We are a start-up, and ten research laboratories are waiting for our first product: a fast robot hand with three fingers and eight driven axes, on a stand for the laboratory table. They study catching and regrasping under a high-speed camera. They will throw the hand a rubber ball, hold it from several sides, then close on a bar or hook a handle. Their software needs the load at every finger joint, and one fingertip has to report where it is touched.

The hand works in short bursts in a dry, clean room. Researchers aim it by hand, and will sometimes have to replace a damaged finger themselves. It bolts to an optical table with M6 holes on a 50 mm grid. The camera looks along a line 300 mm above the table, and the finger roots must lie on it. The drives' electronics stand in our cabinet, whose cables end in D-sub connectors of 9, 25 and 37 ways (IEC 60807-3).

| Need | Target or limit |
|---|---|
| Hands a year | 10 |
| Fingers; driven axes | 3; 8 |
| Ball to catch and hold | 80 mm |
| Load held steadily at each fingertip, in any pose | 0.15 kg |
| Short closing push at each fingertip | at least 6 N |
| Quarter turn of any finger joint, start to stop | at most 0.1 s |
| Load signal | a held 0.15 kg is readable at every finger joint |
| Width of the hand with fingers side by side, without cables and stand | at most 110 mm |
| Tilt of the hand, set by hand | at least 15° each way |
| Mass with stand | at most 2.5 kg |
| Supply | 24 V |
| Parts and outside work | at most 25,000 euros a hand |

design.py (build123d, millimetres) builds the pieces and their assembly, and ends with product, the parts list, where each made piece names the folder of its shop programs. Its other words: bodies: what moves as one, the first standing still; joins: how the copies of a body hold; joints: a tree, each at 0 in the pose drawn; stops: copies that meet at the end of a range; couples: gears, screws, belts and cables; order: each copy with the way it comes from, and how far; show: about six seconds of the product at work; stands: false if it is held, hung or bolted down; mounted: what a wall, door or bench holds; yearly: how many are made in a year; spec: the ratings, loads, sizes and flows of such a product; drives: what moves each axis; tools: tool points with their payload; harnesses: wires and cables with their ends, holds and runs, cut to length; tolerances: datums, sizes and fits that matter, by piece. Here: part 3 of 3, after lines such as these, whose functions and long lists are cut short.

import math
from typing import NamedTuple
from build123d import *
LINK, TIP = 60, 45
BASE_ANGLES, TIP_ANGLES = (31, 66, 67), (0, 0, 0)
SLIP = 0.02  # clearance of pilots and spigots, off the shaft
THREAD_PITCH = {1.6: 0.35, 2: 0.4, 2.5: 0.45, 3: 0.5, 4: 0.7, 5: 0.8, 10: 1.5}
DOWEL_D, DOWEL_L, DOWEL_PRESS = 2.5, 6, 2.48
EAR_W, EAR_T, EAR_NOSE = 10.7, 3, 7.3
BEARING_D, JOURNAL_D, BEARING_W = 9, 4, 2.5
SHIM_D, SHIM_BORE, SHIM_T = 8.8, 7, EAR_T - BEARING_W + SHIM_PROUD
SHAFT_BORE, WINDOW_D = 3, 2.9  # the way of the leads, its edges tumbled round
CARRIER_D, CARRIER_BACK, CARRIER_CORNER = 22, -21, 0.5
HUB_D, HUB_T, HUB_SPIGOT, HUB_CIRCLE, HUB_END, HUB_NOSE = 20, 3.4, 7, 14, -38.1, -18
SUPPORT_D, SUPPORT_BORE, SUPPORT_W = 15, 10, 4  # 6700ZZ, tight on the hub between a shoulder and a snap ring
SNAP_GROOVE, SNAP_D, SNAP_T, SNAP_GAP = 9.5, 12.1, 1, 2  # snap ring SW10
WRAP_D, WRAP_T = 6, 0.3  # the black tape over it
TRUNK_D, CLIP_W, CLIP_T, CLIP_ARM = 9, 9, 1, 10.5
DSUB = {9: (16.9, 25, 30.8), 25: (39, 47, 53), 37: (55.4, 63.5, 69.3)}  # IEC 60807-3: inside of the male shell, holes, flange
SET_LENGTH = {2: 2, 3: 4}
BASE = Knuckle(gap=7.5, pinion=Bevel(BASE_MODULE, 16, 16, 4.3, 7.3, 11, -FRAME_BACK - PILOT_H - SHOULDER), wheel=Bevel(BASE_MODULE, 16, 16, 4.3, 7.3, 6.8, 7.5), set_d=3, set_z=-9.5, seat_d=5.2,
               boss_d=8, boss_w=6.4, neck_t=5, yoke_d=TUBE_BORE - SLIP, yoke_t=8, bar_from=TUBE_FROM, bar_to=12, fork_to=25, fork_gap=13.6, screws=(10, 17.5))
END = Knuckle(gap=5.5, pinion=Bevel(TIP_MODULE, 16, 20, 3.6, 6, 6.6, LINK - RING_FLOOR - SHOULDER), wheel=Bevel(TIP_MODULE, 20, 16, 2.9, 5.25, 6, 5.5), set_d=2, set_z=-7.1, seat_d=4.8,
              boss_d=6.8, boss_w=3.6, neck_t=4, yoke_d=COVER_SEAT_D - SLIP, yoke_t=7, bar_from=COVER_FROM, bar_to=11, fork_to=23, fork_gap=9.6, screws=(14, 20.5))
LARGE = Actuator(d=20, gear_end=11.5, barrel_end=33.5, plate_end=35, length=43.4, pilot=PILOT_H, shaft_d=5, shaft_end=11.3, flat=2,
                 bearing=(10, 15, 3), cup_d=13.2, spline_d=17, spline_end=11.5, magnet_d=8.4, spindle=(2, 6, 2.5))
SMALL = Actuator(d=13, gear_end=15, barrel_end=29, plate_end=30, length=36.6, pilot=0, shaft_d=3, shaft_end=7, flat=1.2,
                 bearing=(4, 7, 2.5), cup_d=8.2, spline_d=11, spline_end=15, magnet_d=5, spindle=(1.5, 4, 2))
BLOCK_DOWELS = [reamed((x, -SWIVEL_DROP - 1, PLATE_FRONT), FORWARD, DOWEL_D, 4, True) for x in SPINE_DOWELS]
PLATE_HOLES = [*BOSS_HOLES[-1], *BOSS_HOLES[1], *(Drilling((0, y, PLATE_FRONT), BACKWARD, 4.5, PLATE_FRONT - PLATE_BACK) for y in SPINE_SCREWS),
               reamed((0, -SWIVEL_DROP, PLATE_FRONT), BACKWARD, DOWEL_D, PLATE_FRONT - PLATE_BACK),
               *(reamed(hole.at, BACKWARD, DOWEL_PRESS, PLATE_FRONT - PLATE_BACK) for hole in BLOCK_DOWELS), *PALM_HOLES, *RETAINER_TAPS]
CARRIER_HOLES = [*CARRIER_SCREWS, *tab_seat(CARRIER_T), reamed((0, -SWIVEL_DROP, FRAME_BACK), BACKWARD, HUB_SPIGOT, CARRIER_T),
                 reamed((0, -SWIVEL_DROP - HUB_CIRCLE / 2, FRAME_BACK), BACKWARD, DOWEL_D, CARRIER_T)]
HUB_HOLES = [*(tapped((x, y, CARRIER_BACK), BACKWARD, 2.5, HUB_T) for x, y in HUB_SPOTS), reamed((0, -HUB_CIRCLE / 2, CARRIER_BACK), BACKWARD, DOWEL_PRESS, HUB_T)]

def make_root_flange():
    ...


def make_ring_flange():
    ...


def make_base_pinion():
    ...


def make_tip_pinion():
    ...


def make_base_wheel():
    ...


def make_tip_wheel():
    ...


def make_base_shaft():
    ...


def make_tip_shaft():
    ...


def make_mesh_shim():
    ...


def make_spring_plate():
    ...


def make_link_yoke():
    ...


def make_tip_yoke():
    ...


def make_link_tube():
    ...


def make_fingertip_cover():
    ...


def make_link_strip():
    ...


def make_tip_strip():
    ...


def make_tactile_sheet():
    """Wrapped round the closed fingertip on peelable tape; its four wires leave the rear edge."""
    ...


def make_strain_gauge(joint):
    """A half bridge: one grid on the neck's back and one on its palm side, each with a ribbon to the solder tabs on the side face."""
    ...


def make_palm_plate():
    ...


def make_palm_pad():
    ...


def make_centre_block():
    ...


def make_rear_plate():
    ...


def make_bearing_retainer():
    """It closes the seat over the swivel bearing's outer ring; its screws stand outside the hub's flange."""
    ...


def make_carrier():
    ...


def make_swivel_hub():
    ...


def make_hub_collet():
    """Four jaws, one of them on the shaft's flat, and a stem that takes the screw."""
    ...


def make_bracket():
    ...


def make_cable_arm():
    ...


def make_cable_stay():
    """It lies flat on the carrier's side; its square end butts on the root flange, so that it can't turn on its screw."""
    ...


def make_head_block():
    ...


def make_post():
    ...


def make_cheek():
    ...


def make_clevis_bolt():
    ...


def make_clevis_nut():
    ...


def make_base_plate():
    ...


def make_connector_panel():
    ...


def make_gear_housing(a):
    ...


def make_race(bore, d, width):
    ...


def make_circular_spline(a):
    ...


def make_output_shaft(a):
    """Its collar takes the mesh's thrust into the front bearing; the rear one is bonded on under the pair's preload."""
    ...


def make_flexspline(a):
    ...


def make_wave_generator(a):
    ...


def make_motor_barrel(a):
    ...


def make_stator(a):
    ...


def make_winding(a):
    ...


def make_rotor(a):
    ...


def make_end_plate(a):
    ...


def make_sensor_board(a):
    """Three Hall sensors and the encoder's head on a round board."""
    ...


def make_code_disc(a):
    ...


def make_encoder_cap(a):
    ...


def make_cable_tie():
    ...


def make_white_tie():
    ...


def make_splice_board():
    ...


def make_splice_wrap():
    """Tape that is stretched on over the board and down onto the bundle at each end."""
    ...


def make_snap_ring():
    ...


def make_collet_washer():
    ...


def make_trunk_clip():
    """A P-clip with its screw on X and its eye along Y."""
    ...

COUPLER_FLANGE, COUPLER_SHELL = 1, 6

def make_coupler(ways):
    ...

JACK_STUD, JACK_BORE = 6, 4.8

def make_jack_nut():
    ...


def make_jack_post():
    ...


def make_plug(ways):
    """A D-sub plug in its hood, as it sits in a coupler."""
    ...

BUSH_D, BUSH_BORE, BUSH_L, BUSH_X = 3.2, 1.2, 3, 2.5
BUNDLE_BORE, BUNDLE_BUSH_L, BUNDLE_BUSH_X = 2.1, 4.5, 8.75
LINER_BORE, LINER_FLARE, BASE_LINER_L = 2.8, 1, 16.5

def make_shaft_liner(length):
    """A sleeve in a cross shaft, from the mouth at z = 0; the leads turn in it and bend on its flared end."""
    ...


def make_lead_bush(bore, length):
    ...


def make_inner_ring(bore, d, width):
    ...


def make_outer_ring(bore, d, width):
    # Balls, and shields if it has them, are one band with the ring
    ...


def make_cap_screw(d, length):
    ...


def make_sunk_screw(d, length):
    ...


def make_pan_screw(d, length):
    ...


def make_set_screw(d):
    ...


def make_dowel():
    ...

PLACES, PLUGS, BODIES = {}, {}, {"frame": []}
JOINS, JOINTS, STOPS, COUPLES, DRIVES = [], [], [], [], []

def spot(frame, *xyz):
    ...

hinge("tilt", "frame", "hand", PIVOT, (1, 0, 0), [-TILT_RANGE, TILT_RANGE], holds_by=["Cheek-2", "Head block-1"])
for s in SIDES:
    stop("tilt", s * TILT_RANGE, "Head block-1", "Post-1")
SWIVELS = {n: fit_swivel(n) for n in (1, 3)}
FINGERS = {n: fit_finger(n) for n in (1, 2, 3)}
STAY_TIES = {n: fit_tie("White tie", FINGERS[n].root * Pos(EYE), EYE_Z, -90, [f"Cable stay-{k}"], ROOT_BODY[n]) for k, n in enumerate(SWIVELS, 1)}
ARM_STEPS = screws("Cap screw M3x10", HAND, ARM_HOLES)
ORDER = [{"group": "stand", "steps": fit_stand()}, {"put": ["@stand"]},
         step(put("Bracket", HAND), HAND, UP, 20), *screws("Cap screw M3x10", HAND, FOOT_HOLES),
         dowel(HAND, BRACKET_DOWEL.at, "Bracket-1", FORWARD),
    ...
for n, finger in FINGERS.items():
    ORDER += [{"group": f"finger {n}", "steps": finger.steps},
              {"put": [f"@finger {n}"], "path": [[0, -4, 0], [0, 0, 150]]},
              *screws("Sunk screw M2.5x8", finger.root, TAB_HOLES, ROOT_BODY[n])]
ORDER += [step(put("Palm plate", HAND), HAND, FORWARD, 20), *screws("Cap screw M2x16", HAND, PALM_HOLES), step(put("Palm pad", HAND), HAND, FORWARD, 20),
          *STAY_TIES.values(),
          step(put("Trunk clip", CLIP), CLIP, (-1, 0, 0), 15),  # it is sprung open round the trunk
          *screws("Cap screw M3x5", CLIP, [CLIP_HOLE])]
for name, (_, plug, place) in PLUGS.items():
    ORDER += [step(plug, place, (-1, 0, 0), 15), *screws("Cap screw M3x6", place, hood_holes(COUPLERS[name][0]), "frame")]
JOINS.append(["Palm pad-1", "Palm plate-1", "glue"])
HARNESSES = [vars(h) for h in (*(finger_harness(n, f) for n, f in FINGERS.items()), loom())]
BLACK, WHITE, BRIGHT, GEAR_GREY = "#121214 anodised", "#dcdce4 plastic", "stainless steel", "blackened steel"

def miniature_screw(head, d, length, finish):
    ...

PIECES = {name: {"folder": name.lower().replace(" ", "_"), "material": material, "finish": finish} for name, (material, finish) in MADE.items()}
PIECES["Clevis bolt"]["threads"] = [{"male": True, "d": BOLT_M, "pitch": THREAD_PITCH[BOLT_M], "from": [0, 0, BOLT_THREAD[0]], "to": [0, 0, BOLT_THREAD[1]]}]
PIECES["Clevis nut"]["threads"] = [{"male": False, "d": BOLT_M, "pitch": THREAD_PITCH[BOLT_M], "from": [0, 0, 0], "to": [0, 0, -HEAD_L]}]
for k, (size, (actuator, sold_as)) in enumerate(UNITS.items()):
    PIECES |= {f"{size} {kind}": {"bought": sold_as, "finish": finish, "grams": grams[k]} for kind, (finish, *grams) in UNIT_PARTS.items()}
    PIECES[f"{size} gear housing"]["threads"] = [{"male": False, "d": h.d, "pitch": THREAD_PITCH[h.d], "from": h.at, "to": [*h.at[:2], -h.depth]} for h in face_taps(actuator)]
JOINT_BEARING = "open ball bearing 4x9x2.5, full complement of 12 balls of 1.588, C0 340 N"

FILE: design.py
PIECES |= {
    "Mesh shim": {"bought": f"bearing shim {SHIM_BORE} x {SHIM_D} x {SHIM_T}, picked from 0.4 to 0.7 in steps of 0.01", "material": "steel", "finish": "steel"},
    "Snap ring": {"bought": f"snap ring for shafts SW10, {SNAP_GROOVE} x {SNAP_D} x {SNAP_T}", "material": "spring steel", "finish": "blackened steel", "flexible": True},
    "Collet washer": {"bought": "small hardened washer M3 to ISO 7092, 300 HV", "material": "steel", "finish": "blackened steel"},
    "Collet screw": {"bought": "ISO4762 M3x8", "finish": "blackened steel"},  # class 12.9
    "Joint bearing outer ring": {"bought": JOINT_BEARING, "finish": "steel", "grams": 0.4},
    "Joint bearing inner ring": {"bought": JOINT_BEARING, "finish": "steel", "grams": 0.2},
    "Swivel bearing outer ring": {"bought": "ball bearing 6700ZZ 10x15x4", "finish": "steel", "grams": 1.3},
    "Swivel bearing inner ring": {"bought": "ball bearing 6700ZZ 10x15x4", "finish": "steel", "grams": 0.6},
    **{name: {"bought": "pair of foil strain gauges 350 ohm, half bridge with solder tabs", "finish": "#b8742c plastic", "grams": 0.02} for name in ("Strain gauge", "Tip strain gauge")},
    "Tactile sheet": {"bought": "centre-of-pressure tactile sensor sheet 5 V, four solder tabs", "material": "rubber", "finish": "#4b4f52 plastic", "grams": 0.8},
    "Cable tie": {"bought": "cable tie 2.5 x 100, black", "material": "PA6", "finish": "black plastic", "flexible": True},
    "White tie": {"bought": "cable tie 3.6 x 100, natural", "material": "PA6", "finish": WHITE, "flexible": True},
    "Splice wrap": {"bought": f"self-fusing silicone tape 12 x {WRAP_T}, black", "material": "silicone", "finish": "black rubber", "flexible": True},
    **{name: {"bought": f"flared PTFE grommet bush {SHAFT_BORE} x {LINER_BORE}, cut {length} long", "material": "PTFE", "finish": WHITE}
       for name, length in (("Shaft liner", EAR_T), ("Base shaft liner", BASE_LINER_L))},
    "Jack post": {"bought": "D-sub jack post M3, 6 long", "material": "brass C360", "finish": "nickel",
                  "threads": [{"male": True, "d": 3, "pitch": THREAD_PITCH[3], "from": [0, 0, 0], "to": [0, 0, -JACK_STUD]},
                              {"male": False, "d": 3, "pitch": THREAD_PITCH[3], "from": [0, 0, COUPLER_SHELL], "to": [0, 0, COUPLER_SHELL - JACK_BORE]}]},
    "Jack nut": {"bought": "hexagon spacer M3, 6 long, tapped through", "material": "brass C360", "finish": "nickel",
                 "threads": [{"male": False, "d": 3, "pitch": THREAD_PITCH[3], "from": [0, 0, 0], "to": [0, 0, COUPLER_SHELL]}]},
    "Trunk clip": {"bought": f"nylon P-clip {TRUNK_D}", "material": "PA6", "finish": "black plastic"},
    **{f"Coupler {ways} way": {"bought": f"D-sub {ways} panel feed-through coupler, 3 A", "finish": "steel", "grams": 6 + ways // 3} for ways in DSUB},
    **{f"Plug {ways} way": {"bought": f"D-sub {ways} solder-cup plug with hood, 3 A", "finish": "grey plastic", "grams": 10 + ways // 2} for ways in DSUB},
    **{name: {"bought": f"silicone tube {BUSH_D} x {bore}, cut {length} long", "material": "silicone", "finish": finish}
       for name, bore, length, finish in (("Lead bush", BUSH_BORE, BUSH_L, "white rubber"), ("Bundle bush", BUNDLE_BORE, BUNDLE_BUSH_L, "black rubber"))},
    **{f"Cap screw {size}": {"bought": f"ISO4762 {size}", "finish": BRIGHT} for size in ("M1.6x6", "M2x8", "M2x16", "M3x5", "M3x6", "M3x10", "M4x25", "M5x12")},
    "Sunk screw M2.5x8": {"bought": "ISO10642 M2.5x8", "finish": BRIGHT},
    **{f"Set screw M{d}": {"bought": f"ISO4026 M{d}x{length}", "finish": "blackened steel"} for d, length in SET_LENGTH.items()},  # class 45H
    "Dowel": {"bought": f"ISO2338 {DOWEL_D}x{DOWEL_L}"},
    "Pan screw M1.6x3": miniature_screw("pan head", 1.6, 3, "brass"),
    "Pan screw M1.6x5": miniature_screw("pan head", 1.6, 5, BRIGHT),
    "Retainer screw M1.6x4": miniature_screw("pan head", 1.6, 4, "blackened steel"),
    "Cover screw M2x3": miniature_screw("countersunk", 2, 3, "blackened steel"),
    "Cover screw M2x3.5": miniature_screw("countersunk", 2, 3.5, "blackened steel"),
    "Strip screw M1.6x4": miniature_screw("countersunk", 1.6, 4, "blackened steel"),
}


def close_holes(*holes):
    return [{"at": list(Vector(hole.at) + Vector(hole.along) * hole.depth / 2), "d": hole.d, "size": "H7", "position": CLOSE_POSITION} for hole in holes]


# Where two round fits locate one piece on another, both are held to a close position, so that they go in together
CLOSE_POSITION, TURNED_POSITION = 0.01, 0.02
TOLERANCES = {
    "Centre block": {"features": close_holes(*BLOCK_DOWELS)},
    "Rear plate": {"features": close_holes(*(hole for hole in PLATE_HOLES if hole.d == DOWEL_PRESS))},
    "Carrier": {"features": close_holes(*CARRIER_HOLES[-2:])},
    "Swivel hub": {"features": [*close_holes(HUB_HOLES[-1]), {"at": [0, 0, (CARRIER_BACK + HUB_NOSE) / 2], "d": HUB_SPIGOT - SLIP, "position": TURNED_POSITION}]},
}


def posture(swivel, bases, tips, seconds):
    move = {"swivel 1": swivel, "swivel 3": -swivel}
    for k in range(3):
        move |= {f"base {k + 1}": bases[k] - BASE_ANGLES[k], f"tip {k + 1}": tips[k] - TIP_ANGLES[k]}
    return {"move": move, "seconds": seconds}

SHOW = [posture(0, (0, 0, 0), (0, 0, 0), 0.7),
        posture(0, (-35, -35, -35), (-70, -70, -70), 0.6),  # hook grip
        posture(110, (55, 55, 55), (-20, -20, -20), 1),  # open for a falling ball
        posture(110, (-5, 12, -5), (-40, -40, -40), 0.4),  # catch
        posture(110, (45, 45, 45), (15, 15, 15), 0.6),
        posture(90, (-25, 50, -25), (-10, -30, -10), 0.7),  # pinch between the outer fingers
        posture(180, (40, 40, 40), (-15, -15, -15), 0.9),
        posture(180, (10, 10, 10), (-45, -45, -45), 0.5),  # two thumbs close on a bar
        posture(180, (40, 40, 40), (0, 0, 0), 0.4),
        posture(0, BASE_ANGLES, TIP_ANGLES, 1)]


def copies(piece, shape):
    return [place * shape for place in PLACES[piece]]


if __name__ == "__main__":
    assembly = Compound(children=[
        *copies("Root flange", make_root_flange()),  # Root flange
        *copies("Ring flange", make_ring_flange()),  # Ring flange
        *copies("Link yoke", make_link_yoke()),  # Link yoke
        *copies("Tip yoke", make_tip_yoke()),  # Tip yoke
        *copies("Base pinion", make_base_pinion()),  # Base pinion
        *copies("Base wheel", make_base_wheel()),  # Base wheel
        *copies("Tip pinion", make_tip_pinion()),  # Tip pinion
        *copies("Tip wheel", make_tip_wheel()),  # Tip wheel
        *copies("Base shaft", make_base_shaft()),  # Base shaft
        *copies("Tip shaft", make_tip_shaft()),  # Tip shaft
        *copies("Mesh shim", make_mesh_shim()),  # Mesh shim
        *copies("Spring plate", make_spring_plate()),  # Spring plate
        *copies("Link tube", make_link_tube()),  # Link tube
        *copies("Fingertip cover", make_fingertip_cover()),  # Fingertip cover
        *copies("Link strip", make_link_strip()),  # Link strip
        *copies("Tip strip", make_tip_strip()),  # Tip strip
        *copies("Palm plate", make_palm_plate()),  # Palm plate
        *copies("Palm pad", make_palm_pad()),  # Palm pad
        *copies("Centre block", make_centre_block()),  # Centre block
        *copies("Rear plate", make_rear_plate()),  # Rear plate
        *copies("Carrier", make_carrier()),  # Carrier
        *copies("Swivel hub", make_swivel_hub()),  # Swivel hub
        *copies("Hub collet", make_hub_collet()),  # Hub collet
        *copies("Bearing retainer", make_bearing_retainer()),  # Bearing retainer
        *copies("Snap ring", make_snap_ring()),  # Snap ring
        *copies("Collet washer", make_collet_washer()),  # Collet washer
        *copies("Collet screw", make_cap_screw(3, 8)),  # Collet screw
        *copies("Bracket", make_bracket()),  # Bracket
        *copies("Cable arm", make_cable_arm()),  # Cable arm
        *copies("Head block", make_head_block()),  # Head block
        *copies("Post", make_post()),  # Post
        *copies("Cheek", make_cheek()),  # Cheek
        *copies("Clevis bolt", make_clevis_bolt()),  # Clevis bolt
        *copies("Clevis nut", make_clevis_nut()),  # Clevis nut
        *copies("Base plate", make_base_plate()),  # Base plate
        *copies("Connector panel", make_connector_panel()),  # Connector panel
        *copies("Strain gauge", make_strain_gauge(BASE)),  # Strain gauge
        *copies("Tip strain gauge", make_strain_gauge(END)),  # Tip strain gauge
        *copies("Tactile sheet", make_tactile_sheet()),  # Tactile sheet
        *copies("Trunk clip", make_trunk_clip()),  # Trunk clip
        *copies("Dowel", make_dowel()),  # Dowel
        *copies("Lead bush", make_lead_bush(BUSH_BORE, BUSH_L)),  # Lead bush
        *copies("Bundle bush", make_lead_bush(BUNDLE_BORE, BUNDLE_BUSH_L)),  # Bundle bush
        *copies("Cable stay", make_cable_stay()),  # Cable stay
        *copies("White tie", make_white_tie()),  # White tie
        *copies("Shaft liner", make_shaft_liner(EAR_T)),  # Shaft liner
        *copies("Base shaft liner", make_shaft_liner(BASE_LINER_L)),  # Base shaft liner
        *copies("Splice board", make_splice_board()),  # Splice board
        *copies("Splice wrap", make_splice_wrap()),  # Splice wrap
        *copies("Jack post", make_jack_post()),  # Jack post
        *copies("Jack nut", make_jack_nut()),  # Jack nut
        *copies("Large gear housing", make_gear_housing(LARGE)),  # Large gear housing
        *copies("Large output shaft", make_output_shaft(LARGE)),  # Large output shaft
        *copies("Large flexspline", make_flexspline(LARGE)),  # Large flexspline
        *copies("Large circular spline", make_circular_spline(LARGE)),  # Large circular spline
        *copies("Large wave generator", make_wave_generator(LARGE)),  # Large wave generator
        *copies("Large motor barrel", make_motor_barrel(LARGE)),  # Large motor barrel
        *copies("Large stator", make_stator(LARGE)),  # Large stator
        *copies("Large winding", make_winding(LARGE)),  # Large winding
        *copies("Large rotor", make_rotor(LARGE)),  # Large rotor
        *copies("Large end plate", make_end_plate(LARGE)),  # Large end plate
        *copies("Large sensor board", make_sensor_board(LARGE)),  # Large sensor board
        *copies("Large code disc", make_code_disc(LARGE)),  # Large code disc
        *copies("Large encoder cap", make_encoder_cap(LARGE)),  # Large encoder cap
        *copies("Large output bearing", make_race(*LARGE.bearing)),  # Large output bearing
        *copies("Large rotor bearing", make_race(*LARGE.spindle)),  # Large rotor bearing
        *copies("Small gear housing", make_gear_housing(SMALL)),  # Small gear housing
        *copies("Small output shaft", make_output_shaft(SMALL)),  # Small output shaft
        *copies("Small flexspline", make_flexspline(SMALL)),  # Small flexspline
        *copies("Small circular spline", make_circular_spline(SMALL)),  # Small circular spline
        *copies("Small wave generator", make_wave_generator(SMALL)),  # Small wave generator
        *copies("Small motor barrel", make_motor_barrel(SMALL)),  # Small motor barrel
        *copies("Small stator", make_stator(SMALL)),  # Small stator
        *copies("Small winding", make_winding(SMALL)),  # Small winding
        *copies("Small rotor", make_rotor(SMALL)),  # Small rotor
        *copies("Small end plate", make_end_plate(SMALL)),  # Small end plate
        *copies("Small sensor board", make_sensor_board(SMALL)),  # Small sensor board
        *copies("Small code disc", make_code_disc(SMALL)),  # Small code disc
        *copies("Small encoder cap", make_encoder_cap(SMALL)),  # Small encoder cap
        *copies("Small output bearing", make_race(*SMALL.bearing)),  # Small output bearing
        *copies("Small rotor bearing", make_race(*SMALL.spindle)),  # Small rotor bearing
        *copies("Joint bearing outer ring", make_outer_ring(JOURNAL_D, BEARING_D, BEARING_W)),  # Joint bearing outer ring
        *copies("Swivel bearing outer ring", make_outer_ring(SUPPORT_BORE, SUPPORT_D, SUPPORT_W)),  # Swivel bearing outer ring
        *copies("Joint bearing inner ring", make_inner_ring(JOURNAL_D, BEARING_D, BEARING_W)),  # Joint bearing inner ring
        *copies("Swivel bearing inner ring", make_inner_ring(SUPPORT_BORE, SUPPORT_D, SUPPORT_W)),  # Swivel bearing inner ring
        *copies("Cable tie", make_cable_tie()),  # Cable tie
        *copies("Coupler 9 way", make_coupler(9)),  # Coupler 9 way
        *copies("Coupler 25 way", make_coupler(25)),  # Coupler 25 way
        *copies("Coupler 37 way", make_coupler(37)),  # Coupler 37 way
        *copies("Plug 9 way", make_plug(9)),  # Plug 9 way
        *copies("Plug 25 way", make_plug(25)),  # Plug 25 way
        *copies("Plug 37 way", make_plug(37)),  # Plug 37 way
        *copies("Cap screw M1.6x6", make_cap_screw(1.6, 6)),  # Cap screw M1.6x6
        *copies("Cap screw M2x8", make_cap_screw(2, 8)),  # Cap screw M2x8
        *copies("Cap screw M2x16", make_cap_screw(2, 16)),  # Cap screw M2x16
        *copies("Cap screw M3x5", make_cap_screw(3, 5)),  # Cap screw M3x5
        *copies("Cap screw M3x6", make_cap_screw(3, 6)),  # Cap screw M3x6
        *copies("Cap screw M3x10", make_cap_screw(3, 10)),  # Cap screw M3x10
        *copies("Cap screw M4x25", make_cap_screw(4, 25)),  # Cap screw M4x25
        *copies("Cap screw M5x12", make_cap_screw(5, 12)),  # Cap screw M5x12
        *copies("Sunk screw M2.5x8", make_sunk_screw(2.5, 8)),  # Sunk screw M2.5x8
        *copies("Cover screw M2x3", make_sunk_screw(2, 3)),  # Cover screw M2x3
        *copies("Cover screw M2x3.5", make_sunk_screw(2, 3.5)),  # Cover screw M2x3.5
        *copies("Strip screw M1.6x4", make_sunk_screw(1.6, 4)),  # Strip screw M1.6x4
        *copies("Pan screw M1.6x3", make_pan_screw(1.6, 3)),  # Pan screw M1.6x3
        *copies("Pan screw M1.6x5", make_pan_screw(1.6, 5)),  # Pan screw M1.6x5
        *copies("Retainer screw M1.6x4", make_pan_screw(1.6, 4)),  # Retainer screw M1.6x4
        *copies("Set screw M2", make_set_screw(2)),  # Set screw M2
        *copies("Set screw M3", make_set_screw(3)),  # Set screw M3
    ])

product = {
    "name": "High-speed three-fingered robot hand",
    "yearly": 10,
    "pieces": PIECES,
    "bodies": BODIES,
    "joins": JOINS,
    "joints": JOINTS,
    "stops": STOPS,
    "couples": COUPLES,
    "drives": DRIVES,
    "tools": [{"on": f"Fingertip cover-{n}", "at": spot(f.tip, 0, 0, TIP), "payload_kg": 0.15} for n, f in FINGERS.items()],
    "harnesses": HARNESSES,
    "tolerances": TOLERANCES,
    "order": ORDER,
    "show": SHOW,
    "stands": False,
    "mounted": ["Base plate-1"],
    "spec": {"grams": 800 + 1450, "volts": 24},
}
